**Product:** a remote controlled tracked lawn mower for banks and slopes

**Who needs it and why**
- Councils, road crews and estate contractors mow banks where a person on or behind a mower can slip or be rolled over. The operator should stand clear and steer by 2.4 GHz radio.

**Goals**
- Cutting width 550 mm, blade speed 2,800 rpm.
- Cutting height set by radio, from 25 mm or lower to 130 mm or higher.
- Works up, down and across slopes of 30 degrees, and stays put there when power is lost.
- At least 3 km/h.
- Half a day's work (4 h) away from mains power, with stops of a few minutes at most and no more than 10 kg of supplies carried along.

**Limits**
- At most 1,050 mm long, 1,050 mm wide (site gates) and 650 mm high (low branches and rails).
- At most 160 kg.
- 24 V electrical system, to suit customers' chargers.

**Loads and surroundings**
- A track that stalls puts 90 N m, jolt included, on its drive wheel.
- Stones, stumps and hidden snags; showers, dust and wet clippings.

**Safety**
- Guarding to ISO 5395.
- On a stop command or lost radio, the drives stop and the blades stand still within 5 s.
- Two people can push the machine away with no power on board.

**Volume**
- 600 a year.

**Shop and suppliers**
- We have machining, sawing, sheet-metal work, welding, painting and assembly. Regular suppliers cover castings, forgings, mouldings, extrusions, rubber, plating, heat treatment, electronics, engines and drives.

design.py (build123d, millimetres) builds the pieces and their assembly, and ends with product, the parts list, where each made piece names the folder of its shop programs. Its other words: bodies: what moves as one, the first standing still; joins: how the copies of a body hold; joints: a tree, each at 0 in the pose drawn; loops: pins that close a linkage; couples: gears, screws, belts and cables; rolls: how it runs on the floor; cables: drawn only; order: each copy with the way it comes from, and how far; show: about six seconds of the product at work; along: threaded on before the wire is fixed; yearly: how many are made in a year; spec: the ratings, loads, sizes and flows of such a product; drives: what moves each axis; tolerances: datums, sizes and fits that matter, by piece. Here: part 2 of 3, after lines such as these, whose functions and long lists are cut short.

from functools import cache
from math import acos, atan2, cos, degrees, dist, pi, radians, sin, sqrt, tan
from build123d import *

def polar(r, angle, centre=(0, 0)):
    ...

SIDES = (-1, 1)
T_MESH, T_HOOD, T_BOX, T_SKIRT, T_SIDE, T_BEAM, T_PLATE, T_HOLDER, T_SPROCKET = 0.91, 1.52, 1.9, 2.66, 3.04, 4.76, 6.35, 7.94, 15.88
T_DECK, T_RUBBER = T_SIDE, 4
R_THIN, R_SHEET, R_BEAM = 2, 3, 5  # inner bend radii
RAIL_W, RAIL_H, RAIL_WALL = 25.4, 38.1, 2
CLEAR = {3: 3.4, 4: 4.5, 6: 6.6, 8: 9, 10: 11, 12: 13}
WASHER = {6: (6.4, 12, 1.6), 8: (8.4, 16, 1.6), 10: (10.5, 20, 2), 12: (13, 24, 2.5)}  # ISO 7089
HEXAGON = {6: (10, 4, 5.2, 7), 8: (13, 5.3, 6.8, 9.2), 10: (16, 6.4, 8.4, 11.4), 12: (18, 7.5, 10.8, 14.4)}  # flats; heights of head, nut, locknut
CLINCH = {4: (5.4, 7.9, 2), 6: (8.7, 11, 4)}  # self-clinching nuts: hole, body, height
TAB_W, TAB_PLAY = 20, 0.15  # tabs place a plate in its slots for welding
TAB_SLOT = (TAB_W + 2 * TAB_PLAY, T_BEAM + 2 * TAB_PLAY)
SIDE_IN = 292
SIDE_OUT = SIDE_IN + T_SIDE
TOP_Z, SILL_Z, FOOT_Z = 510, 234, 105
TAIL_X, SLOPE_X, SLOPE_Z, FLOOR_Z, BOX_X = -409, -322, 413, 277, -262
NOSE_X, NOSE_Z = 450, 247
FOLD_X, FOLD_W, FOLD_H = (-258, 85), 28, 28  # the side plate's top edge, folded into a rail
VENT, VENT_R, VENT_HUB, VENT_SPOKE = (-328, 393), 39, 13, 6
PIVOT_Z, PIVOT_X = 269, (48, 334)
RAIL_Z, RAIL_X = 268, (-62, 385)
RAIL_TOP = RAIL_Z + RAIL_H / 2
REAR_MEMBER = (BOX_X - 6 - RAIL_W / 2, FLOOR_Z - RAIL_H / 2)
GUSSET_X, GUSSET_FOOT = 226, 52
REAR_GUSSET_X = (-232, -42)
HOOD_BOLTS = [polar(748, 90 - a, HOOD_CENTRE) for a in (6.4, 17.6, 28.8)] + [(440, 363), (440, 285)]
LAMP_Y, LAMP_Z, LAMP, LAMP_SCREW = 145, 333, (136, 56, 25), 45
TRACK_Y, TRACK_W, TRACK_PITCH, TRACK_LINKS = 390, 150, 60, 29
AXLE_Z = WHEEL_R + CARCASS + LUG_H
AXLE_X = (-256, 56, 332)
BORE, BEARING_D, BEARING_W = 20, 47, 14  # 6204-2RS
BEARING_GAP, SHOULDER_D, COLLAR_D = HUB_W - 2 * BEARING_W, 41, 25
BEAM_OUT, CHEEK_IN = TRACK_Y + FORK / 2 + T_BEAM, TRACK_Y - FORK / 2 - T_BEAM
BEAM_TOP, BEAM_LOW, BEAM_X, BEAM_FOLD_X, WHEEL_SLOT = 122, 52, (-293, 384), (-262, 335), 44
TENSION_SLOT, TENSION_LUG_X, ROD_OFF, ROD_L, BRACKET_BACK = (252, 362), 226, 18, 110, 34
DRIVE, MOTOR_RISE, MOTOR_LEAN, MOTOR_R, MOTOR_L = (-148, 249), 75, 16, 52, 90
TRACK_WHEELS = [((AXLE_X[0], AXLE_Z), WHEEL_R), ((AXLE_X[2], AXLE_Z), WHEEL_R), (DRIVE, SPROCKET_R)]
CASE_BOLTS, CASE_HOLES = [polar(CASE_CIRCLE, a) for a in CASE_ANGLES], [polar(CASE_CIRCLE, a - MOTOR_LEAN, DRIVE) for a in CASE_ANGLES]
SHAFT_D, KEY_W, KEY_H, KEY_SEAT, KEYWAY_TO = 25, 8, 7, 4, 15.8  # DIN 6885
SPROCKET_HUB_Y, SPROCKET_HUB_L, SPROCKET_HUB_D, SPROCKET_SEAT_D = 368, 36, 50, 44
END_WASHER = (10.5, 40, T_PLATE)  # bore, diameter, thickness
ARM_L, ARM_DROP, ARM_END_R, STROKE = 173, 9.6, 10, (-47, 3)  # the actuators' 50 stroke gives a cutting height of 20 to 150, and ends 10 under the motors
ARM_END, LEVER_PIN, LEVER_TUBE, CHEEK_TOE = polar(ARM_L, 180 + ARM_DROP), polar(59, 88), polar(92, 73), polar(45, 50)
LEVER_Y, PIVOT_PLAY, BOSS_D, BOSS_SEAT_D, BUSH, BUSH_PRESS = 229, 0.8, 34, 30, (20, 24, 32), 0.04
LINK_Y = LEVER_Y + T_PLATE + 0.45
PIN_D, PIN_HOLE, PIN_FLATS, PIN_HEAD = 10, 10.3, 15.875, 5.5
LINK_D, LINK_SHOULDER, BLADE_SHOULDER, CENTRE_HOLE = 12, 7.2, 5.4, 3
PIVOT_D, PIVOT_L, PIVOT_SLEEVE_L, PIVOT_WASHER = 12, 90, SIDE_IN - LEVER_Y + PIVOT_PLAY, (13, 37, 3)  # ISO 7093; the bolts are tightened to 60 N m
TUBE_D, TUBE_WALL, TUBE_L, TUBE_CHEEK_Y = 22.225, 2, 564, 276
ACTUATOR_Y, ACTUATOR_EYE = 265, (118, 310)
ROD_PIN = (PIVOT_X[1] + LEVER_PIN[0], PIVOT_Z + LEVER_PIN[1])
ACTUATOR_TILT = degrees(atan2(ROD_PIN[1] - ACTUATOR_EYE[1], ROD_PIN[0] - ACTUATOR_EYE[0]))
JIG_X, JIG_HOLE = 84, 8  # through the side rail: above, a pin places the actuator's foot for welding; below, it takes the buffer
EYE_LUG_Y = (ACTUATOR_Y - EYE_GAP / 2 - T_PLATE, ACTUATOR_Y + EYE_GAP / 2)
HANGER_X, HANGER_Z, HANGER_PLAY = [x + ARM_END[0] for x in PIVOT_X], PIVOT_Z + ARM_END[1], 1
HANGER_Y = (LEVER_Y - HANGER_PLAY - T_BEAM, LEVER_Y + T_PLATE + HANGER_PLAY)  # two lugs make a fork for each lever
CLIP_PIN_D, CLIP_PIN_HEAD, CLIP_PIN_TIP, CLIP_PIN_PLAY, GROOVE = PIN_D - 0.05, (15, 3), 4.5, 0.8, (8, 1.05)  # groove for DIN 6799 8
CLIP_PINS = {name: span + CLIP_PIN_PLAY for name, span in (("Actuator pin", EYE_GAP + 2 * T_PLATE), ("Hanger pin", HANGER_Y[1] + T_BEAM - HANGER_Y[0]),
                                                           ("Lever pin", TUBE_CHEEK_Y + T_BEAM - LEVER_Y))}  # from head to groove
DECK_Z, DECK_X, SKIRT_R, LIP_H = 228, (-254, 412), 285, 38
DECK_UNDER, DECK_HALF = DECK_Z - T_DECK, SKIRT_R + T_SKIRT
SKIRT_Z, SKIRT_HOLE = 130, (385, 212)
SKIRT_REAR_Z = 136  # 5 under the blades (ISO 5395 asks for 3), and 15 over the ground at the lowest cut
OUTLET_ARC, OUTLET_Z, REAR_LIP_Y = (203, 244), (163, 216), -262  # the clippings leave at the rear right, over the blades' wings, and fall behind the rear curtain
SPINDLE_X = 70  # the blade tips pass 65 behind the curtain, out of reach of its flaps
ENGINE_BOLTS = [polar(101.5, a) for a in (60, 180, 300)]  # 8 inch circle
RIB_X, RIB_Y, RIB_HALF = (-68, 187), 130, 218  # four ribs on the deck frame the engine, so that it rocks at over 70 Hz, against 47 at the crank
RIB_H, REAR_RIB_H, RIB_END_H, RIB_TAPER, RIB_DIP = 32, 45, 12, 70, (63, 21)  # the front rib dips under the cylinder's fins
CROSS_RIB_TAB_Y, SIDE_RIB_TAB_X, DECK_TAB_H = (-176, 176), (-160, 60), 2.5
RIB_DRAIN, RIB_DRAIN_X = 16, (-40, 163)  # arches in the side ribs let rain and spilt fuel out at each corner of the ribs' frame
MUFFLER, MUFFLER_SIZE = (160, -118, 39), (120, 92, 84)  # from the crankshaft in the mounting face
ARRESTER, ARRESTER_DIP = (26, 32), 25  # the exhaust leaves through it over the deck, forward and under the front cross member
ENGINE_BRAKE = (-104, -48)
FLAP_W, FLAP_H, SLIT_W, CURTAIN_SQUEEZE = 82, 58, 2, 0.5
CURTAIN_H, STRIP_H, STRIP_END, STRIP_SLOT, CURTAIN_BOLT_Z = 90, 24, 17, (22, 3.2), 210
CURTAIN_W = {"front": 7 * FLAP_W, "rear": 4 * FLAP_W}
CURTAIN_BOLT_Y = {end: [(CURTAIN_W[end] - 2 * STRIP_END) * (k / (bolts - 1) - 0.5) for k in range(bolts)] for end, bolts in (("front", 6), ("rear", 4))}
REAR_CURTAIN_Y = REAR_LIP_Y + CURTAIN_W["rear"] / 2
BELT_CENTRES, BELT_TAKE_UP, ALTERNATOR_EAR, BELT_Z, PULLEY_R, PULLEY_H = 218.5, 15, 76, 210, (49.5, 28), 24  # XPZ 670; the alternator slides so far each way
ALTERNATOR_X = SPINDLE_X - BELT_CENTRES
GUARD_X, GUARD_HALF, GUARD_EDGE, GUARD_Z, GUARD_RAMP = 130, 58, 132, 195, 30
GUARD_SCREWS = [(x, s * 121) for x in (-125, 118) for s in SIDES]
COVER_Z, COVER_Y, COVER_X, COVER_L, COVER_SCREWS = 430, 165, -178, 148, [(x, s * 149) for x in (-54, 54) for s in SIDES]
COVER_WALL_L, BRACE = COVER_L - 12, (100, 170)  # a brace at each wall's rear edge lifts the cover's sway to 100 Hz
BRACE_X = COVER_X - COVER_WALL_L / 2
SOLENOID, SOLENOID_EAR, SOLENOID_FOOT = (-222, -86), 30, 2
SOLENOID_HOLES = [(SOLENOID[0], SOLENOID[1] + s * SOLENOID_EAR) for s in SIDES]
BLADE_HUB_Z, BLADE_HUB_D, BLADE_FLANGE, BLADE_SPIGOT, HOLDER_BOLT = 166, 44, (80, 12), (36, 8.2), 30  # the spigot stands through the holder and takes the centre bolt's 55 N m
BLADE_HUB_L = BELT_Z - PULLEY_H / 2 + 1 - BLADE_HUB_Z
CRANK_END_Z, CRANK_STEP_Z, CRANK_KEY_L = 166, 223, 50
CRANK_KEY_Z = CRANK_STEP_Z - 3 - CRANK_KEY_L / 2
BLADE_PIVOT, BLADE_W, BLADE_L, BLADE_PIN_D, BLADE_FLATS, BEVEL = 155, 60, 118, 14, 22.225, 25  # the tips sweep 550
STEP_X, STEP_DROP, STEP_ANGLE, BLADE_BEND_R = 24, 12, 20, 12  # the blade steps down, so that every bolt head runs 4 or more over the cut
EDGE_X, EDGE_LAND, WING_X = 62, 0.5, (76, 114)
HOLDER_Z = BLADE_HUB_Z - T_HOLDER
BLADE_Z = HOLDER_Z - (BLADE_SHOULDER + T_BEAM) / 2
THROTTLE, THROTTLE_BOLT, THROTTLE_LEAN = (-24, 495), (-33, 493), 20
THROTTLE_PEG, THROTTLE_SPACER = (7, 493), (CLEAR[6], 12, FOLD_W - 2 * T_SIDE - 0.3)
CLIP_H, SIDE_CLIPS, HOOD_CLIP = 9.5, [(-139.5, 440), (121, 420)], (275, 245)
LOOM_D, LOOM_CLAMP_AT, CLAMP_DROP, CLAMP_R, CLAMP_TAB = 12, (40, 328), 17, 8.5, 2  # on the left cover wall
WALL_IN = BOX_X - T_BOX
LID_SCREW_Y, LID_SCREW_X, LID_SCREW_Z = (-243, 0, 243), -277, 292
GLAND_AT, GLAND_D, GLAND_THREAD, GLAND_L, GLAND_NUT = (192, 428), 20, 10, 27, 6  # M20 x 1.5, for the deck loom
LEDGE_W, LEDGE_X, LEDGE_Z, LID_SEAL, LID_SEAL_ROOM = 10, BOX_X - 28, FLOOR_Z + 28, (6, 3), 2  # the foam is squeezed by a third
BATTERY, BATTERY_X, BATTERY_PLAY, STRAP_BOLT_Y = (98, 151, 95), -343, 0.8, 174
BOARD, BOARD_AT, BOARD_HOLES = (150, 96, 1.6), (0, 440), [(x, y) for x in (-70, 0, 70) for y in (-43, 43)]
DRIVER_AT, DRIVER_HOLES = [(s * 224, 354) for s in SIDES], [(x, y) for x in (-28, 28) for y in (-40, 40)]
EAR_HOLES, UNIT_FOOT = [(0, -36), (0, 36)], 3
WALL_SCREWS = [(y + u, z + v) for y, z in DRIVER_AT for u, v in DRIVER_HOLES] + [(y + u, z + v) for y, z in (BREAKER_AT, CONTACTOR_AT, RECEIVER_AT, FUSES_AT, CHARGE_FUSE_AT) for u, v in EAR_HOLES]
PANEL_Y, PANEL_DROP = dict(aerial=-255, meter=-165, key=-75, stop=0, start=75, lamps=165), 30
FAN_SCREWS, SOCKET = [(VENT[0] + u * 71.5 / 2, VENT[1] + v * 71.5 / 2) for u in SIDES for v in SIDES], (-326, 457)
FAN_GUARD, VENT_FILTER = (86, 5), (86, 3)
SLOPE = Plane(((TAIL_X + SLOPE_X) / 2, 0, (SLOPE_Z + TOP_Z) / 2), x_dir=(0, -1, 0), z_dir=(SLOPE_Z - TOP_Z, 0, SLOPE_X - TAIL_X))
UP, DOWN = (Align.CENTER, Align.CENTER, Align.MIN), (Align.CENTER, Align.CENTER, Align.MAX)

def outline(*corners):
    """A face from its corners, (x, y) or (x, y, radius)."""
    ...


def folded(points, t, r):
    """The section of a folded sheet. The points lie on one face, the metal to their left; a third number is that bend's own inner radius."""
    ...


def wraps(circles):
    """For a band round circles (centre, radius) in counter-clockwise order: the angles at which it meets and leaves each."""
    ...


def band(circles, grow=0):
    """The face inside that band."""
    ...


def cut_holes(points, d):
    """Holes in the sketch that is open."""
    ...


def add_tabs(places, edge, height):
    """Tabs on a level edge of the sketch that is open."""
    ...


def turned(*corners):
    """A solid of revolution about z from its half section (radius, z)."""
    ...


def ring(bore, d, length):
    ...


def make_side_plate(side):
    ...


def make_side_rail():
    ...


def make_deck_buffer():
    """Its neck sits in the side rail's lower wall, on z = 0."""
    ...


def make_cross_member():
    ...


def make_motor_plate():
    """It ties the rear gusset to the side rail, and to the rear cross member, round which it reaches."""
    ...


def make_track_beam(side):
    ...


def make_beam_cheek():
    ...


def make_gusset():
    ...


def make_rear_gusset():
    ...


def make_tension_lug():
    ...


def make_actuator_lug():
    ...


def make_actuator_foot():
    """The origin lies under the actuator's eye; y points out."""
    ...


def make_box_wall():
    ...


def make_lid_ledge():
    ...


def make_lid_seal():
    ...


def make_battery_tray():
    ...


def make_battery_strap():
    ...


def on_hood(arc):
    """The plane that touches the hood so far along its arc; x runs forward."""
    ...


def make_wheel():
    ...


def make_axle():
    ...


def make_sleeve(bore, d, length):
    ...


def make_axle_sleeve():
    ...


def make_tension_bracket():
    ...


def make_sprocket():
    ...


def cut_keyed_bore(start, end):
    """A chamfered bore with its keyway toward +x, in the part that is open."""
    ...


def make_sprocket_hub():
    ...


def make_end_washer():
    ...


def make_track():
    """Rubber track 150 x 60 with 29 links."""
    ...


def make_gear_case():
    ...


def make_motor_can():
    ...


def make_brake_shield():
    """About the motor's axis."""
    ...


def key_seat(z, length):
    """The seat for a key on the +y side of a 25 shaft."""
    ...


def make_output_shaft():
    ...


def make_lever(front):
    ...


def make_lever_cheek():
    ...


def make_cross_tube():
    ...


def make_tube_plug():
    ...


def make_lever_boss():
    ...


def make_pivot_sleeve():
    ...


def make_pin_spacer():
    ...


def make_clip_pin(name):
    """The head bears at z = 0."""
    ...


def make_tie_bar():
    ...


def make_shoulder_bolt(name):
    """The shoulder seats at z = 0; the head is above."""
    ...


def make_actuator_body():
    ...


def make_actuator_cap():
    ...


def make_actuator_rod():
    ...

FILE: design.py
# Deck

def make_deck_top():
    front, back, travel = DECK_X[1] - 12, DECK_X[0] + T_DECK + R_SHEET + 1, 2 * BELT_TAKE_UP
    edge, lip_end = [(front, DECK_HALF), (-12, DECK_HALF, 20), (-40, 272, 20), (-162, -REAR_LIP_Y, 20)], REAR_LIP_Y + CURTAIN_W["rear"]
    rear = [(-190, 196, 20), (DECK_X[0], 196, 10), (DECK_X[0], lip_end + 3.2, 2), (back + 2, lip_end + 3.2, 1.5), (back + 2, lip_end, 1.5), (back, lip_end), (back, REAR_LIP_Y)]
    with BuildPart() as top:
        with BuildSketch(Plane.XY.offset(DECK_UNDER)):
            add(outline(*edge, *rear, *[(x, -y, *r) for x, y, *r in edge[::-1]]))
            cut_holes([(SPINDLE_X, 0)], 70)
            cut_holes([(SPINDLE_X + u, v) for u, v in ENGINE_BOLTS], CLEAR[8])
            cut_holes(SOLENOID_HOLES + GUARD_SCREWS, CLINCH[6][0])
            with Locations(*[(x, s * (y + T_BEAM / 2)) for xs, ys in ((HANGER_X, HANGER_Y), (SIDE_RIB_TAB_X, [RIB_Y])) for x in xs for y in ys for s in SIDES]):
                Rectangle(*TAB_SLOT, mode=Mode.SUBTRACT)
            with Locations(*[(x + T_BEAM / 2, y) for x in RIB_X for y in CROSS_RIB_TAB_Y]):
                Rectangle(*TAB_SLOT, rotation=90, mode=Mode.SUBTRACT)
            with Locations((ALTERNATOR_X, 0)):  # slots to tension the belt
                SlotCenterToCenter(travel, 2 * PULLEY_R[1] + 4, mode=Mode.SUBTRACT)
                with Locations(*[(0, s * ALTERNATOR_EAR) for s in SIDES]):
                    SlotCenterToCenter(travel, CLEAR[8], mode=Mode.SUBTRACT)
        extrude(amount=T_DECK)
        with BuildSketch(Plane.XZ):
            add(folded([(DECK_X[1], DECK_Z - LIP_H), (DECK_X[1], DECK_Z), (front, DECK_Z)], T_DECK, R_SHEET))
        extrude(amount=DECK_HALF, both=True)
        with BuildSketch(Plane.XZ.offset(-REAR_CURTAIN_Y)):
            add(folded([(back, DECK_Z), (DECK_X[0], DECK_Z), (DECK_X[0], DECK_Z - LIP_H)], T_DECK, R_SHEET))
        extrude(amount=CURTAIN_W["rear"] / 2, both=True)
        with Locations(*[CURTAINS[end] * Pos(y, 0) for end in CURTAINS for y in CURTAIN_BOLT_Y[end]]):
            Cylinder(CLEAR[6] / 2, T_DECK, align=DOWN, mode=Mode.SUBTRACT)
    return top.part


def make_deck_skirt():
    front = DECK_X[1] - T_DECK - R_SHEET
    with BuildPart() as skirt:
        with BuildSketch(Plane.XY.offset(SKIRT_Z)):
            for r, mode in ((DECK_HALF, Mode.ADD), (SKIRT_R, Mode.SUBTRACT)):
                add(band([((SPINDLE_X, 0), r), ((front + r, 0), r)]), mode=mode)
        extrude(amount=DECK_UNDER - SKIRT_Z)
        with BuildSketch(Plane.XZ):  # side view
            add(outline((DECK_X[0], SKIRT_REAR_Z), (SPINDLE_X, SKIRT_REAR_Z), (front, SKIRT_Z, 12), (front, DECK_Z), (DECK_X[0], DECK_Z)))
            cut_holes([SKIRT_HOLE], 7)
        extrude(amount=SIDE_IN, both=True, mode=Mode.INTERSECT)
        with BuildSketch(Plane.XY.offset(OUTLET_Z[0])):  # the outlet
            add(outline((SPINDLE_X, 0), *[polar(2 * SKIRT_R, a, (SPINDLE_X, 0)) for a in OUTLET_ARC]))
        extrude(amount=OUTLET_Z[1] - OUTLET_Z[0], mode=Mode.SUBTRACT)
        fillet(skirt.edges(Select.LAST).filter_by(GeomType.LINE).filter_by(Plane.XY), 10)
    return skirt.part


def make_side_rib():
    """The rear rib halves into it."""
    rear, joint = BRACE_X + T_DECK, RIB_X[0] + T_BEAM / 2
    with BuildPart() as rib:
        with BuildSketch():
            add(outline((rear, 0), (RIB_X[1], 0), (RIB_X[1], RIB_H), (joint - 20, RIB_H, 20), (rear, RIB_END_H)))
            add_tabs(SIDE_RIB_TAB_X, -DECK_TAB_H, DECK_TAB_H)
            cut_holes([(x, 0) for x in RIB_DRAIN_X], RIB_DRAIN)
            with Locations((joint, RIB_H)):
                Rectangle(TAB_SLOT[1], RIB_H, mode=Mode.SUBTRACT)
        extrude(amount=T_BEAM)
    return rib.part


def make_cross_rib(front):
    height, (dip_y, dip_h) = RIB_H if front else REAR_RIB_H, RIB_DIP
    half = [(RIB_HALF, 0), (RIB_HALF, RIB_END_H, 3), (RIB_HALF - RIB_TAPER, height, 20)] + [(dip_y + 16, height, 10), (dip_y, dip_h, 10)] * front
    with BuildPart() as rib:
        with BuildSketch():
            add(outline(*half, *[(-y, z, *r) for y, z, *r in half[::-1]]))
            add_tabs(CROSS_RIB_TAB_Y, -DECK_TAB_H, DECK_TAB_H)
            if not front:
                with Locations(*[(s * (RIB_Y + T_BEAM / 2), 0) for s in SIDES]):
                    Rectangle(TAB_SLOT[1], RIB_H + 2 * TAB_PLAY, mode=Mode.SUBTRACT)
        extrude(amount=T_BEAM)
    return rib.part


def make_hanger():
    foot = DECK_Z - HANGER_Z
    with BuildPart() as hanger:
        with BuildSketch():
            add(outline((-24, foot), (24, foot), (24, foot + 4), (8, ARM_END_R, 10), (-8, ARM_END_R, 10), (-24, foot + 4)))
            add_tabs([0], foot - DECK_TAB_H, DECK_TAB_H)
            cut_holes([(0, 0)], PIN_HOLE + 0.2)
        extrude(amount=T_BEAM)
    return hanger.part


def make_cover_wall():
    top = COVER_Z - T_BOX
    with BuildPart() as wall:
        with BuildSketch(Plane.YZ):
            add(folded([(COVER_Y + 24, DECK_Z + T_DECK), (COVER_Y, DECK_Z + T_DECK), (COVER_Y, top), (COVER_Y - 30, top)], T_DECK, R_SHEET))
        extrude(amount=COVER_WALL_L / 2, both=True)
        with BuildSketch(Plane.XZ.offset(-COVER_Y)):
            with Locations((0, (DECK_Z + top) / 2)):
                with GridLocations(20, 80, 6, 2):
                    SlotOverall(64, 8, rotation=90)
        extrude(amount=T_DECK, mode=Mode.SUBTRACT)
        with Locations(*[(x, y, top) for x, y in COVER_SCREWS if y > 0]):
            Cylinder(CLINCH[6][0] / 2, 3 * T_DECK, mode=Mode.SUBTRACT)
        with Locations(outward(1, LOOM_CLAMP_AT[0], COVER_Y, LOOM_CLAMP_AT[1])):
            Cylinder(CLEAR[6] / 2, T_DECK, align=DOWN, mode=Mode.SUBTRACT)
    return wall.part


def make_cover_brace():
    width, height = BRACE
    with BuildPart() as brace:
        with BuildSketch():
            add(outline((0, 0), (width, 0), (width, 10, 3), (10, height, 3), (0, height)))
        extrude(amount=T_DECK)
    return brace.part


def make_cover_top():
    half = COVER_L / 2
    with BuildPart() as cover:
        with BuildSketch(Plane.XZ):
            add(folded([(half, -16), (half, 0), (-half, 0), (-half, -16)], T_BOX, R_THIN))
        extrude(amount=COVER_Y, both=True)
        with Locations(*COVER_SCREWS):
            Cylinder(8 / 2, 3 * T_BOX, mode=Mode.SUBTRACT)
    return cover.part


def curtain_corners(end):
    """A curtain's outline, slit into flaps; its bolts lie on y = 0."""
    half, top, hem, r = CURTAIN_W[end] / 2, STRIP_H / 2, STRIP_H / 2 - CURTAIN_H, SLIT_W / 2
    slits = [corner for x in (u - half for u in range(FLAP_W, CURTAIN_W[end], FLAP_W)) for corner in ((x - r, hem, 1), (x - r, hem + FLAP_H, 0.9), (x + r, hem + FLAP_H, 0.9), (x + r, hem, 1))]
    return [(-half, hem, 1), *slits, (half, hem, 1), (half, top, 1), (-half, top, 1)]


def make_curtain(end):
    with BuildPart() as curtain:
        with BuildSketch():
            add(outline(*curtain_corners(end)))
            cut_holes([(y, 0) for y in CURTAIN_BOLT_Y[end]], CLEAR[6])
        extrude(amount=T_RUBBER)
    return curtain.part


def make_curtain_strip(end):
    bolts = CURTAIN_BOLT_Y[end]
    with BuildPart() as strip:
        with BuildSketch():
            RectangleRounded(CURTAIN_W[end], STRIP_H, 3)
            cut_holes([(y, 0) for y in bolts], 7.5)
            with Locations(*[((a + b) / 2, 0) for a, b in zip(bolts, bolts[1:])]):
                SlotOverall(*STRIP_SLOT, mode=Mode.SUBTRACT)
        extrude(amount=T_SIDE)
    return strip.part


def make_belt_guard():
    """A shallow pan under the belt, whose sides are ramps for the clippings. Its rear edge follows the skirt; with it off, the belt lies free all round."""
    rear = lambda y: SPINDLE_X - sqrt((SKIRT_R - 1) ** 2 - y ** 2)
    half, ramp = GUARD_HALF, (DECK_UNDER - GUARD_Z) / sin(radians(GUARD_RAMP))
    top, flap_y, flap_x, flap_z = polar(ramp, GUARD_RAMP)[0] + half, half - 4, GUARD_X + R_THIN, GUARD_Z + R_THIN + 1
    with BuildPart() as guard:
        with BuildSketch(Plane.YZ.offset(rear(half + 3))):
            add(folded([(GUARD_EDGE, DECK_UNDER), (top, DECK_UNDER), (half, GUARD_Z), (0, GUARD_Z)], T_BOX, R_THIN))
        extrude(amount=GUARD_X - rear(half + 3))
        with BuildSketch(Plane.XY.offset(GUARD_Z)):
            add(outline((rear(0), 0), (rear(half + 3), 0), (rear(half + 3), flap_y), (rear(half / 2), half / 2)))
        extrude(amount=-T_BOX)
        with BuildSketch(Plane(Pos(0, half, GUARD_Z) * Rot(GUARD_RAMP, 0, 0))):
            add(outline((rear(0), 3), (rear(half + 3), 3), (rear(top + 3), ramp - 3), (rear(top + 3), 2 * ramp), (rear(0), 2 * ramp)))
        extrude(amount=20, both=True, mode=Mode.SUBTRACT)
        with BuildSketch(Plane.XY.offset(DECK_UNDER)):
            add(outline((rear(top + 3), top + 3), (rear(GUARD_EDGE), GUARD_EDGE), (rear(top + 3), GUARD_EDGE)))
        extrude(amount=-T_BOX, mode=Mode.SUBTRACT)
        with BuildSketch(Plane.XZ):  # a flap shuts the front
            add(folded([(flap_x, flap_z), (flap_x, GUARD_Z), (GUARD_X - 1, GUARD_Z)], T_BOX, R_THIN))
        extrude(amount=-flap_y)
        with BuildSketch(Plane.YZ.offset(flap_x)):
            add(outline((0, flap_z), (flap_y, flap_z), (top - 9, DECK_UNDER - 4), (top - 9, DECK_UNDER - 1), (0, DECK_UNDER - 1)))
        extrude(amount=T_BOX)
        mirror(about=Plane.XZ)
        with Locations((SPINDLE_X, 0, GUARD_Z)):
            Cylinder(BLADE_HUB_D / 2 + 3, 3 * T_BOX, mode=Mode.SUBTRACT)
        with Locations(*[(x, y, DECK_UNDER) for x, y in GUARD_SCREWS]):
            Cylinder(8 / 2, 3 * T_BOX, mode=Mode.SUBTRACT)
    return guard.part


def make_blade_hub():
    with BuildPart() as hub:
        Cylinder(BLADE_HUB_D / 2, BLADE_HUB_L, align=UP)
        Cylinder(BLADE_FLANGE[0] / 2, BLADE_FLANGE[1], align=UP)
        Cylinder(BLADE_SPIGOT[0] / 2, BLADE_SPIGOT[1], align=DOWN)
        chamfer(hub.edges().group_by(Axis.Z)[0] + hub.edges().group_by(Axis.Z)[-1], 0.8)
        cut_keyed_bore(-BLADE_SPIGOT[1], BLADE_HUB_L)
        with Locations((0, -HOLDER_BOLT), (0, HOLDER_BOLT)):
            Hole(4)  # M8
    return hub.part


def make_blade_holder():
    with BuildPart() as holder:
        with BuildSketch():
            for s in SIDES:
                add(band([((0, 0), 34), ((s * BLADE_PIVOT, 0), 22)]))
            cut_holes([(0, 0)], BLADE_SPIGOT[0] + 0.3)
            cut_holes([(s * HOLDER_BOLT, 0) for s in SIDES], CLEAR[8])
            cut_holes([(s * BLADE_PIVOT, 0) for s in SIDES], 10.3)
        extrude(amount=T_HOLDER)
    return holder.part


def make_blade(ground=True):
    """The origin is its pivot, in the root's underside; it cuts with the edge at -y."""
    half, root, low = BLADE_W / 2, 14, -STEP_DROP
    with BuildPart() as blade:
        with BuildSketch(Plane.XZ):
            add(folded([(-22, 0), (STEP_X, 0), (STEP_X + STEP_DROP / tan(radians(STEP_ANGLE)), low), (BLADE_L, low)], T_BEAM, BLADE_BEND_R))
        extrude(amount=half, both=True)
        with BuildSketch():
            add(outline((-22, -half, 20), (BLADE_L, -half), (BLADE_L, root - 3, 2), (WING_X[1], root - 3), (WING_X[1], root), (WING_X[0], root), (WING_X[0], root - 4, 4),
                        (WING_X[0] - 9, root - 4, 4), (WING_X[0] - 9, half - 4, 4), (-22, half - 4, 20)))
            cut_holes([(0, 0)], BLADE_PIN_D + 0.3)
        extrude(amount=2 * STEP_DROP, both=True, mode=Mode.INTERSECT)
        with BuildSketch(Plane.YZ.offset(WING_X[0])):
            add(folded([(root, low), (root + 6, low), polar(28, 35, (root + 6, low))], T_BEAM, BLADE_BEND_R))
        extrude(amount=WING_X[1] - WING_X[0])
        if ground:
            with BuildSketch(Plane.YZ.offset(EDGE_X)):
                add(outline((-half, low + EDGE_LAND), polar(20, BEVEL, (-half, low + EDGE_LAND)), (-half, 0)))
            extrude(amount=BLADE_L, mode=Mode.SUBTRACT)
    return blade.part


def groove(r):
    """An SPZ groove in a rim of that radius."""
    return [(r, -4.85), (r - 11, -1.3), (r - 11, 1.3), (r, 4.85)]


def make_crank_pulley():
    r = PULLEY_R[0]
    with BuildPart() as pulley:
        add(turned((0, 1 - PULLEY_H / 2), (22, 1 - PULLEY_H / 2), (22, -8), (r, -8), *groove(r), (r, 8), (22, 8), (22, PULLEY_H / 2 + 1), (0, PULLEY_H / 2 + 1)))
        cut_keyed_bore(1 - PULLEY_H / 2, PULLEY_H / 2 + 1)
    return pulley.part


def make_belt():
    pulleys = [((ALTERNATOR_X, 0), PULLEY_R[1]), ((SPINDLE_X, 0), PULLEY_R[0])]
    with BuildPart() as belt:
        with BuildSketch():
            add(band(pulleys))
            add(band(pulleys, -8), mode=Mode.SUBTRACT)
        extrude(amount=4.85, both=True)
        chamfer(belt.faces().sort_by(Axis.Z)[0].inner_wires()[0].edges(), 7.9, 2.6, reference=belt.faces().sort_by(Axis.Z)[0])
        chamfer(belt.faces().sort_by(Axis.Z)[-1].inner_wires()[0].edges(), 7.9, 2.6, reference=belt.faces().sort_by(Axis.Z)[-1])
    return belt.part


# Engine: the origin on the crankshaft in the mounting face, the cylinder toward +x

def make_engine_block():
    with BuildPart() as block:
        Cylinder(114, 20, align=UP)
        Cylinder(100, 130, align=UP)
        with Locations((140, 0, 76)):
            Box(120, 84, 80)
            with GridLocations(12, 0, 8, 1):  # fins
                Box(3, 116, 104)
        with BuildSketch(Plane.YZ.offset(200)):  # valve cover
            with Locations((0, 74)):
                RectangleRounded(84, 72, 14)
        extrude(amount=36, taper=8)
        with Locations((-45, -112, 38)):  # starter
            Cylinder(30, 92, align=UP)
        with Locations((30, 105, 20)):  # oil filler
            Cylinder(13, 110, align=UP)
        with Locations((150, 60, 80)):  # carburettor
            Box(50, 40, 44)
        with Locations((*ENGINE_BRAKE, 74)):  # the flywheel brake's release solenoid
            Cylinder(18, 56, align=UP)
        with Locations(Pos(*ENGINE_BRAKE, 108) * Rot(90, 0, 0)):
            add(turned((0, 0), (4, 0), (4, 75), (8, 75), (8, 125, 4), (0, 125)))
        Cylinder(15.1, 120, align=UP, mode=Mode.SUBTRACT)
        with Locations(*ENGINE_BOLTS):
            Cylinder(4, 20, align=UP, mode=Mode.SUBTRACT)
    return block.part


def make_engine_cowl():
    """Fan shroud, tank with its cap, recoil starter with its handle, air cleaner."""
    plan = lambda nose, grow: band([((-90, -95), 52 + grow), ((20, -35), 108 + grow), ((nose - 45, -28), 45 + grow), ((nose - 45, 28), 45 + grow), ((20, 35), 108 + grow), ((-90, 105), 52 + grow)])
    with BuildPart() as cowl:
        loft([Pos(0, 0, z) * plan(nose, grow) for z, nose, grow in ((130, 205, 0), (172, 192, 0), (202, 168, -14))], ruled=True)
        add(turned((0, 200), (100, 200), (96, 220, 8), (78, 236, 8), (0, 236)))
        with Locations((0, 0, 236)):
            with PolarLocations(68, 24):
                Box(48, 8, 22, mode=Mode.SUBTRACT)
        with BuildSketch(Plane((-112, 114, 200))):
            Circle(27)
            with PolarLocations(29, 10):
                Circle(4, mode=Mode.SUBTRACT)
        extrude(amount=32)
        with Locations((-110, -60, 214)):
            Cylinder(9, 30)
        with Locations(Pos(-106, -60, 228) * Rot(0, 90, 0)):
            add(turned((0, -34), (12, -34, 3), (8, -12, 20), (8, 12, 20), (12, 34, 3), (0, 34)))
        with BuildSketch(Plane((158, 124, 40))):
            RectangleRounded(110, 84, 18)
        extrude(amount=90)
    return cowl.part


def make_muffler():
    (x, y, z), (length, width, height), (d, reach) = MUFFLER, MUFFLER_SIZE, ARRESTER
    side, outlet = y - width / 2, Pos(x + length / 2 - 8, y, z + 24) * Rot(0, 90 + ARRESTER_DIP, 0)
    with BuildPart() as muffler:
        with BuildSketch(Plane(MUFFLER)):
            RectangleRounded(length, width, 24)
        extrude(amount=height)
        fillet(muffler.edges().filter_by(Plane.XY), 8)
        with Locations(Pos(191, -42, 76) * Rot(90, 0, 0)):
            Cylinder(6.5, 40, align=UP)
        with Locations(outlet):  # spark arrester: a screen of 0.6 mesh behind a pierced cap
            Cylinder(d / 2, reach, align=UP)
            with Locations((0, 0, reach)):
                with PolarLocations(7, 5):
                    Cylinder(3.5, 20, align=DOWN, mode=Mode.SUBTRACT)
        with BuildSketch(Plane.XY.offset(z + 2)):  # heat guard, on two posts
            add(folded([(x - 84, side + 10), (x - 84, side - 8), (x + 56, side - 8), (x + 66, side + 10)], 1, 8))
        extrude(amount=height)
        with Locations(*[Pos(x + u, side, z + height / 2) * Rot(90, 0, 0) for u in (-28, 28)]):
            Cylinder(5, 10, align=UP)
        with BuildSketch(Plane.XZ.offset(6 - side)):
            with Locations((x, z + height / 2)):
                with GridLocations(14, 44, 7, 2):
                    SlotOverall(24, 6, rotation=90)
        extrude(amount=3, mode=Mode.SUBTRACT)
    return muffler.part


def make_crankshaft():
    step, end = CRANK_STEP_Z - DECK_Z, CRANK_END_Z - DECK_Z
    with BuildPart() as shaft:
        add(turned((0, 119.8), (15, 119.8), (15, step), (SHAFT_D / 2, step), (SHAFT_D / 2, end + 1), (SHAFT_D / 2 - 1, end), (9.525 / 2, end), (9.525 / 2, end + 32), (0, end + 32)))
        add(key_seat(CRANK_KEY_Z - DECK_Z, CRANK_KEY_L), mode=Mode.SUBTRACT)
    return shaft.part


def make_alternator():
    with BuildPart() as alternator:
        with BuildSketch():
            SlotCenterToCenter(2 * ALTERNATOR_EAR, 26, rotation=90)
        extrude(amount=18)
        add(turned((0, 0), (56, 0), (56, 40), (54, 40), (54, 70), (56, 70), (56, 105, 6), (44, 105), (44, 128, 6), (0, 128)))
        with Locations((0, 0, 88)):
            with PolarLocations(56, 16):
                Box(8, 9, 20, mode=Mode.SUBTRACT)
        with Locations((-25, 12, 128), (-25, -12, 128)):  # terminal studs
            Cylinder(3, 12, align=UP)
        Cylinder(8.6, 100, align=UP, mode=Mode.SUBTRACT)
        with Locations(*[(0, s * ALTERNATOR_EAR) for s in SIDES]):
            Hole(4)
    return alternator.part


def make_alternator_rotor():
    r, z = PULLEY_R[1], BELT_Z - DECK_Z
    with BuildPart() as rotor:
        add(turned((0, z - 12), (11, z - 12), (11, z - 8), (r, z - 8), *[(u, z + v) for u, v in groove(r)], (r, z + 8), (8.5, z + 8), (8.5, 99.8), (0, 99.8)))
    return rotor.part


def make_solenoid():
    with BuildPart() as solenoid:
        with BuildSketch():
            SlotCenterToCenter(2 * SOLENOID_EAR, 18, rotation=90)
            cut_holes([(0, s * SOLENOID_EAR) for s in SIDES], CLEAR[6])
        extrude(amount=SOLENOID_FOOT)
        Cylinder(18, 36, align=UP)
        with Locations((0, 0, 36)):
            Box(32, 44, 12, align=UP)
            with Locations((0, -12), (0, 12)):
                Cylinder(3, 28, align=UP)
    return solenoid.part


# Lamps, throttle and electrics

def make_lamp_base():
    with BuildPart() as base:
        with BuildSketch():
            RectangleRounded(*LAMP[:2], 16)
        extrude(amount=9)
        with BuildSketch(Plane.XY.offset(4)):  # the seam between foot and bezel
            RectangleRounded(*LAMP[:2], 16)
            RectangleRounded(LAMP[0] - 2, LAMP[1] - 2, 15, mode=Mode.SUBTRACT)
        extrude(amount=1.5, mode=Mode.SUBTRACT)
        with Locations((-LAMP_SCREW, 0), (LAMP_SCREW, 0)):
            Cylinder(2, 8, align=UP, mode=Mode.SUBTRACT)
        with BuildSketch(Plane.XY.offset(9)):  # reflector rows
            with GridLocations(0, 12, 1, 3):
                SlotOverall(LAMP[0] - 38, 10)
        extrude(amount=LAMP[2] - 13)
    return base.part


def make_lamp_lens():
    with BuildPart() as lens:
        with BuildSketch(Plane.XY.offset(9)):
            RectangleRounded(LAMP[0] - 4, LAMP[1] - 4, 14)
        extrude(amount=LAMP[2] - 10, taper=10)
        fillet(lens.edges().group_by(Axis.Z)[-1], 3)
        with BuildSketch(Plane.XY.offset(9)):
            RectangleRounded(LAMP[0] - 10, LAMP[1] - 10, 11)
        extrude(amount=LAMP[2] - 12.5, taper=10, mode=Mode.SUBTRACT)
        with BuildSketch(Plane.XY.offset(LAMP[2] - 1)):  # ribs
            with GridLocations(0, 12, 1, 3):
                SlotOverall(LAMP[0] - 34, 9)
        extrude(amount=1, taper=45)
    return lens.part


def make_throttle_housing():
    """Drawn in side view about the lever's axis; its face at z = 26 lies on the rail."""
    with BuildPart() as housing:
        extrude(band([((-34, -1), 14), ((38, -1), 14), ((2, 4), 30)]), 26, dir=(0, 0, 1))
        fillet(housing.faces().sort_by(Axis.Z)[0].edges(), 3)
        with BuildSketch(Plane.XY.offset(5)):
            Circle(10.2)
            add(outline((0, -9), polar(60, 150), polar(70, 90), polar(60, 30)))
        extrude(amount=6, mode=Mode.SUBTRACT)
        with Locations((THROTTLE_BOLT[0] - THROTTLE[0], THROTTLE_BOLT[1] - THROTTLE[1], 26)):
            Cylinder(3, 14, align=DOWN, mode=Mode.SUBTRACT)
        with Locations((THROTTLE_PEG[0] - THROTTLE[0], THROTTLE_PEG[1] - THROTTLE[1], 26)):
            Cylinder(3, 4, align=UP)
    return housing.part


def make_throttle_spacer():
    return make_sleeve(*THROTTLE_SPACER)


def make_throttle_lever():
    with BuildPart() as lever:
        with BuildSketch(Plane.XY.offset(5.2)):
            Circle(10)
            Rectangle(9, 50, align=(Align.CENTER, Align.MIN))
        extrude(amount=5.6)
        with Locations(Pos(0, 44, 8) * Rot(-90, 0, 0)):
            Cone(6.5, 9, 34, align=UP)
        with Locations((0, 80, 8)):
            add(turned((0, -28), (9.5, -28, 4), (9.5, 28, 4), (0, 28)))
    return lever.part


def make_battery():
    with BuildPart() as battery:
        Box(*BATTERY, align=UP)
        chamfer(battery.edges().filter_by(Plane.XY), 2)
        with Locations(*[(32, s * 55, BATTERY[2]) for s in SIDES]):  # M5 screw terminals
            Cylinder(5, 6, align=UP)
    return battery.part


def make_wall_unit(size, holes, terminals):
    """A cased unit on its foot; terminals: strips (x, y, width) on its face."""
    with BuildPart() as unit:
        with BuildSketch():
            RectangleRounded(size[0], 2 * holes[-1][1] + 12, 3)
            cut_holes(holes, CLEAR[4])
        extrude(amount=UNIT_FOOT)
        Box(*size, align=UP)
        for x, y, width in terminals:
            with Locations((x, y, size[2])):
                Box(width, 10, 8, align=UP)
    return unit.part


def make_motor_driver():
    with BuildPart() as driver:
        add(make_wall_unit((72, 68, 32), DRIVER_HOLES, [(0, 28, 60), (0, -28, 40)]))
        with Locations((0, 0, 32)):
            with GridLocations(8, 0, 9, 1):
                Box(2, 40, 12, align=UP)
    return driver.part


def make_fan():
    with BuildPart() as fan:
        with BuildSketch():
            RectangleRounded(80, 80, 4)
            Circle(38, mode=Mode.SUBTRACT)
            Circle(17)
            with PolarLocations(27, 7):
                Rectangle(24, 3, rotation=15)
            cut_holes([(x - VENT[0], z - VENT[1]) for x, z in FAN_SCREWS], 4)
        extrude(amount=25)
    return fan.part


def make_fan_guard():
    size, thickness = FAN_GUARD
    with BuildPart() as guard:
        with BuildSketch():
            RectangleRounded(size, size, 4)
            with GridLocations(7.6, 7.6, 8, 8):
                Rectangle(6, 6, mode=Mode.SUBTRACT)
            cut_holes([(x - VENT[0], z - VENT[1]) for x, z in FAN_SCREWS], CLEAR[4])
        extrude(amount=thickness)
    return guard.part


def make_cable_clip():
    """The cables run along x."""
    with BuildPart() as clip:
        Box(19, 19, 2, align=UP)
        with BuildSketch(Plane.YZ):
            with Locations((0, CLIP_H)):
                Circle(8.5)
                Circle(7, mode=Mode.SUBTRACT)
        extrude(amount=4, both=True)
    return clip.part


def make_loom_clamp():
    """A rubber-lined P-clip on its bolt's axis; the loom runs along x."""
    with BuildPart() as clamp:
        with BuildSketch(Plane.YZ):
            add(outline((-CLAMP_DROP, 0), (8, 0), (8, CLAMP_TAB), (-CLAMP_DROP, CLAMP_TAB)))
            with Locations((-CLAMP_DROP, CLAMP_R + 0.2)):
                Circle(CLAMP_R)
                Circle(LOOM_D / 2, mode=Mode.SUBTRACT)
        extrude(amount=7.5, both=True)
        Hole(6.4 / 2)
    return clamp.part


def make_loom_gland():
    with BuildPart() as gland:
        add(hexagon(24, 5))
        add(turned((0, -GLAND_THREAD), (GLAND_D / 2, -GLAND_THREAD), (GLAND_D / 2, 9), (11.5, 9), (11.5, GLAND_L, 4), (0, GLAND_L)))
        with Locations((0, 0, 9)):
            add(hexagon(24, 11))
        Hole(LOOM_D / 2)
    return gland.part


def make_gland_nut():
    with BuildPart() as nut:
        add(hexagon(26, GLAND_NUT))
        Hole(GLAND_D / 2)
    return nut.part


def make_panel_device(*head):
    """An M22 x 1 barrel for a 22 panel hole under its head (radius, height, corner)."""
    with BuildPart() as device:
        add(turned((0, -42), (9.5, -42), (9.5, -16), (11, -16), (11, 0), *head))
    return device.part


def make_grommet(hole, bore):
    """It is pushed in by its conical lip. Its membrane is pierced by the cable and closes round it."""
    r = hole / 2
    with BuildPart() as grommet:
        add(turned((r - 2, -T_BOX - 3), (r - 0.5, -T_BOX - 3), (r + 1.2, -T_BOX - 0.6), (r + 1.2, -T_BOX), (r, -T_BOX), (r, 0), (r + 3, 0), (r + 3, 2, 1), (r - 2, 2), (r - 2, 0), (bore / 2, 0), (bore / 2, -1), (r - 2, -1)))
    return grommet.part


# Standard parts

def hexagon(flats, height):
    r = flats / 2
    with BuildPart(mode=Mode.PRIVATE) as head:
        with BuildSketch():
            RegularPolygon(r, 6, major_radius=False)
        extrude(amount=height)
        add(turned((0, 0), (r, 0), (1.2 * r, 0.16 * r), (1.2 * r, height - 0.16 * r), (r, height), (0, height)), mode=Mode.INTERSECT)
    return head.part


def shank(d, length):
    return turned((0, 0), (d / 2, 0), (d / 2, 0.6 - length), (d / 2 - 0.6, -length), (0, -length))


@cache
def make_bolt(d, length, flats=None, height=None):
    with BuildPart() as bolt:
        add(hexagon(flats or HEXAGON[d][0], height or HEXAGON[d][1]))
        add(shank(d, length))
    return bolt.part


@cache
def make_flange_bolt(length):
    """EN 1665 M6."""
    with BuildPart() as bolt:
        add(hexagon(HEXAGON[6][0], 6.6))
        add(turned((0, 0), (7.1, 0), (7.1, 1.1), (4.8, 2), (0, 2)))
        add(shank(6, length))
    return bolt.part


@cache
def make_nut(d, lock=False):
    flats, _, height, lock_height = HEXAGON[d]
    with BuildPart() as nut:
        add(hexagon(flats, height))
        if lock:
            with Locations((0, 0, height)):
                Cone(0.47 * flats, 0.4 * flats, lock_height - height, align=UP)
        Hole(d / 2)
    return nut.part


def make_round_screw(d, length, head_d, head_h, socket=0):
    with BuildPart() as screw:
        add(turned((0, 0), (head_d / 2, 0), (head_d / 2, 0.3 * head_h), (0.34 * head_d, head_h, head_h / 2), (0, head_h)))
        add(shank(d, length))
        with BuildSketch(Plane.XY.offset(head_h)):
            if socket:
                RegularPolygon(socket / 2, 6, major_radius=False)
            else:
                Rectangle(d, 0.2 * d)
                Rectangle(0.2 * d, d)
        extrude(amount=-0.6 * head_h, mode=Mode.SUBTRACT)
    return screw.part


def make_clinch_nut(d):
    hole, body, height = CLINCH[d]
    with BuildPart() as nut:
        add(turned((d / 2, -0.9), (hole / 2, -0.9), (hole / 2, 0), (body / 2, 0), (body / 2, height), (d / 2, height)))
    return nut.part


def make_e_clip():
    with BuildPart() as clip:
        with BuildSketch():
            Circle(GROOVE[0])
            cut_holes([(0, 0)], GROOVE[0])
            Rectangle(GROOVE[0], 6.9, align=(Align.MIN, Align.CENTER), mode=Mode.SUBTRACT)
        extrude(amount=1)
    return clip.part


def make_panel_nut():
    with BuildPart() as nut:
        add(hexagon(26, 4))
        Hole(11)
    return nut.part


# Places

def outward(side, x, y, z):
    """On that side, z pointing out and y up."""
    return Plane((x, side * y, z), x_dir=(-side, 0, 0), z_dir=(0, side, 0)).location


def inward(side, x, y, z):
    return outward(-side, x, -y, z)


def upright(side, x, y, z, t):
    """For a flat piece drawn in side view that fills y to y + t on that side."""
    return Pos(x, side * (y + t / 2) + t / 2, z) * Rot(90, 0, 0)


def facing(way, x, y, z):
    """z along way, x forward (or y up, if way runs along x)."""
    return Plane((x, y, z), x_dir=(0, way[0], 0) if way[0] else (1, 0, 0), z_dir=way).location


def on_wall(y, z):
    return facing((-1, 0, 0), WALL_IN, y, z)


def on_panel(name):
    return SLOPE.location * Pos(-PANEL_Y[name], -PANEL_DROP, 0)


FLIP, QUARTER = Rot(180, 0, 0), Rot(0, 0, 90)

LID_SCREWS = [Pos(LID_SCREW_X, y, TOP_Z) for y in LID_SCREW_Y] + [facing((-1, 0, 0), TAIL_X, y, LID_SCREW_Z) for y in LID_SCREW_Y]
STRAP_BOLTS = [Pos(BATTERY_X, s * STRAP_BOLT_Y, FLOOR_Z + T_BOX + T_SIDE) for s in SIDES]
WALL_SEATS = [on_wall(*at) * Pos(0, 0, UNIT_FOOT) for at in WALL_SCREWS]
WHEELS = [(s, x) for s in SIDES for x in AXLE_X]
WHEEL_PLACES = [outward(s, x, TRACK_Y, AXLE_Z) for s, x in WHEELS]
BEARINGS = [place * turn * Pos(0, 0, BEARING_GAP / 2) for place in WHEEL_PLACES for turn in (Rot(), FLIP)]
AXLE_ENDS = [facing((0, way * s, 0), x, s * y, AXLE_Z) * Pos(0, 0, T_BEAM if x == AXLE_X[2] else 0) for s, x in WHEELS for way, y in ((1, BEAM_OUT), (-1, CHEEK_IN))]
TENSIONERS = [facing((0, way * s, 0), AXLE_X[2], s * y, AXLE_Z) for s in SIDES for way, y in ((1, BEAM_OUT), (-1, CHEEK_IN))]
TENSION_LUGS = [place * Pos(TENSION_LUG_X - AXLE_X[2], 0, 0) * Rot(0, -90, 0) * Pos(0, 0, -T_PLATE) for place in TENSIONERS]
GEARMOTORS = [outward(s, DRIVE[0], SIDE_OUT, DRIVE[1]) * Rot(0, 0, s * MOTOR_LEAN) for s in SIDES]
SPROCKET_HUBS = [place * Pos(0, 0, SPROCKET_HUB_Y - SIDE_OUT) for place in GEARMOTORS]
BRAKES = [place * Pos(0, MOTOR_RISE) * Rot(0, 0, 90 - s * (90 + MOTOR_LEAN)) for s, place in zip(SIDES, GEARMOTORS)]  # their levers point back
CASE_SEATS = [inward(s, x, SIDE_IN - T_PLATE, z) for s in SIDES for x, z in CASE_HOLES]
PIVOTS = [(s, x) for x in PIVOT_X for s in SIDES]  # rear right, rear left, front right, front left
ACTUATORS = [Pos(ACTUATOR_EYE[0], s * ACTUATOR_Y, ACTUATOR_EYE[1]) * Rot(0, -ACTUATOR_TILT, 0) for s in SIDES]
LINK_BOLTS = [outward(s, PIVOT_X[0] + LEVER_PIN[0], LEVER_Y + T_PLATE, ROD_PIN[1]) for s in SIDES]
HANGER_PINS = [inward(s, x + ARM_END[0], HANGER_Y[0], HANGER_Z) for s, x in PIVOTS]
LEVER_PINS = [outward(s, ROD_PIN[0], TUBE_CHEEK_Y + T_BEAM, ROD_PIN[1]) for s in SIDES]
ENGINE, ALTERNATOR = Pos(SPINDLE_X, 0, DECK_Z), Pos(ALTERNATOR_X, 0, DECK_Z)
SPIGOT_END = Pos(SPINDLE_X, 0, BLADE_HUB_Z - BLADE_SPIGOT[1]) * FLIP
BLADES = [Pos(SPINDLE_X, 0, 0) * Rot(0, 0, turn) * Pos(BLADE_PIVOT, 0, 0) for turn in (0, 180)]
EYE_PINS = [inward(s, ACTUATOR_EYE[0], EYE_LUG_Y[0], ACTUATOR_EYE[1]) for s in SIDES]
CURTAINS = {"front": facing((1, 0, 0), DECK_X[1], 0, CURTAIN_BOLT_Z), "rear": facing((-1, 0, 0), DECK_X[0], REAR_CURTAIN_Y, CURTAIN_BOLT_Z)}
CURTAIN_GRIP = T_RUBBER - CURTAIN_SQUEEZE + T_SIDE
CURTAIN_BOLTS = [place * Pos(y, 0, CURTAIN_GRIP) for end, place in CURTAINS.items() for y in CURTAIN_BOLT_Y[end]]
COVER_BOLTS = [Pos(COVER_X + x, y, COVER_Z) for x, y in COVER_SCREWS]
SOLENOID_BOLTS = [Pos(x, y, DECK_Z + SOLENOID_FOOT) for x, y in SOLENOID_HOLES]
GUARD_BOLTS = [Pos(x, y, DECK_UNDER - T_BOX) * FLIP for x, y in GUARD_SCREWS]
CLIPS = [inward(s, x, SIDE_IN, z) for s in SIDES for x, z in SIDE_CLIPS] + [on_hood(HOOD_CLIP[0]).location * Pos(0, HOOD_CLIP[1], -T_HOOD - 0.05) * FLIP]
LOOM_CLAMP, LOOM_GLAND = inward(1, COVER_X + LOOM_CLAMP_AT[0], COVER_Y - T_DECK, LOOM_CLAMP_AT[1]), facing((1, 0, 0), BOX_X, *GLAND_AT)
HOOD_SEATS = [outward(s, x, SIDE_OUT, z) for s in SIDES for x, z in HOOD_BOLTS]
LAMPS = [facing((1, 0, 0), NOSE_X, s * LAMP_Y, LAMP_Z) for s in SIDES]
THROTTLE_PLACE = Pos(THROTTLE[0], FOLD_W - SIDE_OUT, THROTTLE[1]) * Rot(90, 0, 0) * Pos(0, 0, -26)
BOARD_PLACE = facing((-1, 0, 0), BOX_X - 10, *BOARD_AT)
SOCKET_PLACE = outward(1, SOCKET[0], SIDE_OUT, SOCKET[1])

if __name__ == "__main__":
    def lifted(places, z):
        return [place * Pos(0, 0, z) for place in places]

    def behind(places, grip):
        return [place * FLIP for place in lifted(places, -grip)]

    def many(piece, places):
        return [place * piece for place in places]

    def in_groove(places, pin):
        return [place * Rot(0, 0, -90) for place in lifted(places, -CLIP_PINS[pin] - GROOVE[1])]

    button = make_panel_device((14.5, 0), (14.5, 6, 1), (11, 6), (11, 9, 1), (0, 9))
    assembly = Compound(children=[
        Location() * make_side_plate(-1),  # Side plate right-1
        Location() * make_side_plate(1),  # Side plate left-1
        *many(make_side_rail(), [Pos(0, s * (SIDE_IN - RAIL_W / 2), RAIL_Z) for s in SIDES]),  # Side rail
        *many(make_cross_member(), [Pos(x, 0, z) * QUARTER for x, z in (REAR_MEMBER, (RAIL_X[1] + RAIL_W / 2, RAIL_Z))]),  # Cross member
        *many(make_motor_plate(), [upright(s, 0, SIDE_IN - T_PLATE, 0, T_PLATE) for s in SIDES]),  # Motor plate
        Location() * make_track_beam(-1),  # Track beam right-1
        Location() * make_track_beam(1),  # Track beam left-1
        *many(make_beam_cheek(), [upright(s, 0, CHEEK_IN, 0, T_BEAM) for s in SIDES]),  # Beam cheek
        *many(make_gusset(), [facing((s, 0, 0), GUSSET_X - s * T_PLATE / 2, s * SIDE_OUT, BEAM_TOP) for s in SIDES]),  # Gusset
        *many(make_rear_gusset(), [facing((s, 0, 0), x - s * T_BEAM / 2, s * SIDE_OUT, BEAM_TOP) for s in SIDES for x in REAR_GUSSET_X]),  # Rear gusset
        *many(make_tension_lug(), TENSION_LUGS),  # Tension lug
        *many(make_actuator_foot(), [facing((0, 0, s), ACTUATOR_EYE[0], s * ACTUATOR_Y, RAIL_TOP + T_PLATE / 2) for s in SIDES]),  # Actuator foot
        *many(make_actuator_lug(), [upright(s, ACTUATOR_EYE[0], y, ACTUATOR_EYE[1], T_PLATE) for s in SIDES for y in EYE_LUG_Y]),  # Actuator lug
        *many(make_deck_buffer(), [Pos(JIG_X, s * (SIDE_IN - RAIL_W / 2), RAIL_TOP - RAIL_H) for s in SIDES]),  # Deck buffer
        *many(make_lid_ledge(), [upright(s, 0, SIDE_IN - T_PLATE, 0, T_PLATE) for s in SIDES]),  # Lid ledge
        *many(make_lid_seal(), [upright(s, 0, SIDE_IN - T_PLATE, 0, LID_SEAL[0]) for s in SIDES]),  # Lid seal
        Location() * make_box_wall(),  # Box wall-1
        Pos(BATTERY_X, 0, FLOOR_Z + T_BOX) * make_battery_tray(),  # Battery tray-1
        *many(make_clinch_nut(6), behind(LID_SCREWS, 2 * T_BOX) + behind(STRAP_BOLTS, T_SIDE + T_BOX) + behind(COVER_BOLTS + GUARD_BOLTS, T_BOX + T_DECK) + behind(SOLENOID_BOLTS, SOLENOID_FOOT + T_DECK)),  # Clinch nut
        *many(make_clinch_nut(4), behind(WALL_SEATS, UNIT_FOOT + T_BOX)),  # Unit clinch nut
        *many(make_wheel(), WHEEL_PLACES),  # Wheel
        *many(make_axle(), WHEEL_PLACES),  # Axle
        *many(ring(BORE, 28.6, BEARING_W), BEARINGS),  # Bearing inner ring
        *many(ring(29.2, BEARING_D, BEARING_W), BEARINGS),  # Bearing outer ring
        *many(make_axle_sleeve(), lifted(BEARINGS, BEARING_W)),  # Axle sleeve
        *many(ring(*WASHER[12]), AXLE_ENDS),  # Axle washer
        *many(make_bolt(12, 25), lifted(AXLE_ENDS, WASHER[12][2])),  # Axle bolt, thread lock
        *many(make_tension_bracket(), TENSIONERS),  # Tension bracket
        *many(shank(10, ROD_L), [place * Pos(-BRACKET_BACK, 0, ROD_OFF) * Rot(0, 90, 0) for place in TENSIONERS]),  # Tension rod
        *many(make_nut(10), [lug * Pos(ROD_OFF, 0, 0) * end for lug in TENSION_LUGS for end in (FLIP, Pos(0, 0, T_PLATE))]),  # Tension nut
        *many(make_gear_case(), GEARMOTORS),  # Gearmotor gear case
        *many(make_motor_can(), GEARMOTORS),  # Gearmotor motor
        *many(make_brake_shield(), BRAKES),  # Gearmotor brake
        *many(make_output_shaft(), GEARMOTORS),  # Gearmotor shaft
        *many(make_bolt(8, 25), CASE_SEATS),  # Gearmotor bolt, thread lock
        *many(key_seat(17, 28), SPROCKET_HUBS),  # Sprocket key
        *many(make_sprocket_hub(), [place * QUARTER for place in SPROCKET_HUBS]),  # Sprocket hub
        *many(make_sprocket(), [upright(s, DRIVE[0], TRACK_Y - T_SPROCKET / 2, DRIVE[1], T_SPROCKET) * Rot(0, 0, wraps(TRACK_WHEELS)[2][0]) for s in SIDES]),  # Sprocket
        *many(make_end_washer(), lifted(SPROCKET_HUBS, SPROCKET_HUB_L) + [SPIGOT_END]),  # End washer
        *many(make_bolt(10, 25), lifted(SPROCKET_HUBS, SPROCKET_HUB_L + END_WASHER[2])),  # Sprocket bolt, thread lock
        *many(make_track(), [Pos(0, s * TRACK_Y, 0) for s in SIDES]),  # Track
        *many(make_lever(False), [upright(s, x, LEVER_Y, PIVOT_Z, T_PLATE) for s, x in PIVOTS[:2]]),  # Rear lever
        *many(make_lever(True), [upright(s, x, LEVER_Y, PIVOT_Z, T_PLATE) for s, x in PIVOTS[2:]]),  # Front lever
        *many(make_lever_cheek(), [upright(s, x, TUBE_CHEEK_Y, PIVOT_Z, T_BEAM) for s, x in PIVOTS[2:]]),  # Lever cheek
        outward(1, PIVOT_X[1] + LEVER_TUBE[0], -TUBE_L / 2, PIVOT_Z + LEVER_TUBE[1]) * make_cross_tube(),  # Cross tube-1
        *many(make_tube_plug(), [outward(s, PIVOT_X[1] + LEVER_TUBE[0], TUBE_L / 2, PIVOT_Z + LEVER_TUBE[1]) for s in SIDES]),  # Tube plug
        *many(make_lever_boss(), [outward(s, x, LEVER_Y, PIVOT_Z) for s, x in PIVOTS]),  # Lever boss
        *many(ring(BUSH[0], BUSH[1] + BUSH_PRESS, BUSH[2]), [outward(s, x, LEVER_Y, PIVOT_Z) for s, x in PIVOTS]),  # Lever bush
        *many(make_pivot_sleeve(), [inward(s, x, SIDE_IN, PIVOT_Z) for s, x in PIVOTS]),  # Pivot sleeve
        *many(make_round_screw(PIVOT_D, PIVOT_L, 21, 6.6, 8), [outward(s, x, SIDE_OUT, PIVOT_Z) for s, x in PIVOTS]),  # Pivot bolt
        *many(ring(*PIVOT_WASHER), [inward(s, x, SIDE_IN - PIVOT_SLEEVE_L, PIVOT_Z) for s, x in PIVOTS]),  # Pivot washer
        *many(make_nut(12, True), [inward(s, x, SIDE_IN - PIVOT_SLEEVE_L - PIVOT_WASHER[2], PIVOT_Z) for s, x in PIVOTS]),  # Pivot locknut
        *many(make_tie_bar(), [upright(s, sum(PIVOT_X) / 2 + LEVER_PIN[0], LINK_Y, ROD_PIN[1], T_PLATE) for s in SIDES]),  # Tie bar
        *many(make_shoulder_bolt("Link bolt"), LINK_BOLTS),  # Link bolt
        *many(make_nut(8, True), behind(LINK_BOLTS, T_PLATE)),  # Link locknut
        *many(make_clip_pin("Hanger pin"), HANGER_PINS),  # Hanger pin
        *many(make_clip_pin("Lever pin"), LEVER_PINS),  # Lever pin
        *many(make_e_clip(), in_groove(HANGER_PINS, "Hanger pin") + in_groove(LEVER_PINS, "Lever pin")),  # Link pin clip
        *many(make_pin_spacer(), [outward(s, ROD_PIN[0], LEVER_Y + T_PLATE + LINK_SHOULDER, ROD_PIN[1]) for s in SIDES]),  # Pin spacer
        *many(make_actuator_body(), ACTUATORS),  # Actuator body
        *many(make_actuator_cap(), ACTUATORS),  # Actuator wiper
        *many(make_actuator_rod(), ACTUATORS),  # Actuator rod
        *many(make_clip_pin("Actuator pin"), EYE_PINS),  # Actuator pin
        *many(make_e_clip(), in_groove(EYE_PINS, "Actuator pin")),  # Actuator pin clip
        Location() * make_deck_top(),  # Deck top-1
        Location() * make_deck_skirt(),  # Deck skirt-1
        *many(make_side_rib(), [upright(s, 0, RIB_Y, DECK_Z, T_BEAM) for s in SIDES]),  # Side rib
        facing((1, 0, 0), RIB_X[0], 0, DECK_Z) * make_cross_rib(False),  # Rear rib-1
        facing((1, 0, 0), RIB_X[1], 0, DECK_Z) * make_cross_rib(True),  # Front rib-1
        *many(make_hanger(), [upright(s, x, y, HANGER_Z, T_BEAM) for x in HANGER_X for s in SIDES for y in HANGER_Y]),  # Deck hanger
        *many(make_cover_wall(), [Pos(COVER_X, 0, 0) * Rot(0, 0, turn) for turn in (180, 0)]),  # Cover wall
        *many(make_cover_brace(), [facing((-s, 0, 0), BRACE_X + (1 + s) * T_DECK / 2, s * (COVER_Y - T_DECK), DECK_Z) for s in SIDES]),  # Cover brace
        LOOM_CLAMP * make_loom_clamp(),  # Loom clamp-1
        LOOM_CLAMP * Pos(0, 0, -T_DECK) * FLIP * make_flange_bolt(16),  # Clamp bolt-1
        LOOM_CLAMP * Pos(0, 0, CLAMP_TAB) * make_nut(6, True),  # Clamp locknut-1
        Pos(COVER_X, 0, COVER_Z) * make_cover_top(),  # Cover top-1
        *many(make_flange_bolt(10), COVER_BOLTS),  # Cover bolt, thread lock
        CURTAINS["front"] * make_curtain("front"),  # Guard curtain-1
        CURTAINS["front"] * Pos(0, 0, CURTAIN_GRIP - T_SIDE) * make_curtain_strip("front"),  # Curtain strip-1
        CURTAINS["rear"] * make_curtain("rear"),  # Rear curtain-1
        CURTAINS["rear"] * Pos(0, 0, CURTAIN_GRIP - T_SIDE) * make_curtain_strip("rear"),  # Rear strip-1
        *many(make_flange_bolt(20), CURTAIN_BOLTS),  # Curtain bolt
        *many(make_nut(6, True), behind(CURTAIN_BOLTS, CURTAIN_GRIP + T_DECK)),  # Curtain locknut
        ENGINE * make_engine_block(),  # Engine block-1
        ENGINE * make_engine_cowl(),  # Engine cowl-1
        ENGINE * make_muffler(),  # Engine muffler-1
        ENGINE * make_crankshaft(),  # Engine crankshaft-1
        *many(make_bolt(8, 20), [ENGINE * Pos(u, v, -T_DECK) * FLIP for u, v in ENGINE_BOLTS]),  # Engine bolt, thread lock
        Pos(SPINDLE_X, 0, CRANK_KEY_Z) * key_seat(0, CRANK_KEY_L),  # Crank key-1
        Pos(SPINDLE_X, 0, BELT_Z) * QUARTER * make_crank_pulley(),  # Crank pulley-1
        ALTERNATOR * make_alternator(),  # Alternator-1
        ALTERNATOR * make_alternator_rotor(),  # Alternator rotor-1
        *many(ring(*WASHER[8]), [ALTERNATOR * Pos(0, s * ALTERNATOR_EAR, -T_DECK) * FLIP for s in SIDES]),  # Alternator washer
        *many(make_bolt(8, 20), [ALTERNATOR * Pos(0, s * ALTERNATOR_EAR, -T_DECK - WASHER[8][2]) * FLIP for s in SIDES]),  # Alternator bolt, thread lock
        Pos(0, 0, BELT_Z) * make_belt(),  # Belt-1
        Location() * make_belt_guard(),  # Belt guard-1
        *many(make_flange_bolt(10), GUARD_BOLTS),  # Guard bolt, thread lock
        Pos(SPINDLE_X, 0, BLADE_HUB_Z) * QUARTER * make_blade_hub(),  # Blade hub-1
        Pos(SPINDLE_X, 0, HOLDER_Z) * make_blade_holder(),  # Blade holder-1
        *many(make_bolt(8, 20), [Pos(SPINDLE_X + s * HOLDER_BOLT, 0, HOLDER_Z) * FLIP for s in SIDES]),  # Holder bolt, thread lock
        SPIGOT_END * Pos(0, 0, END_WASHER[2]) * make_bolt(9.525, 38.1, 14.3, 6),  # Centre bolt, thread lock-1
        *many(make_blade(), lifted(BLADES, BLADE_Z)),  # Blade
        *many(make_shoulder_bolt("Blade bolt"), [place * FLIP for place in lifted(BLADES, HOLDER_Z)]),  # Blade bolt
        *many(make_nut(10, True), lifted(BLADES, BLADE_HUB_Z)),  # Blade locknut
        Pos(*SOLENOID, DECK_Z) * make_solenoid(),  # Starter solenoid-1
        *many(make_bolt(6, 10), SOLENOID_BOLTS),  # Solenoid bolt, thread lock
        *many(make_battery(), [Pos(BATTERY_X, s * (BATTERY[1] + BATTERY_PLAY) / 2, FLOOR_Z + 2 * T_BOX) for s in SIDES]),  # Battery
        Pos(BATTERY_X, 0, FLOOR_Z + T_BOX) * make_battery_strap(),  # Battery strap-1
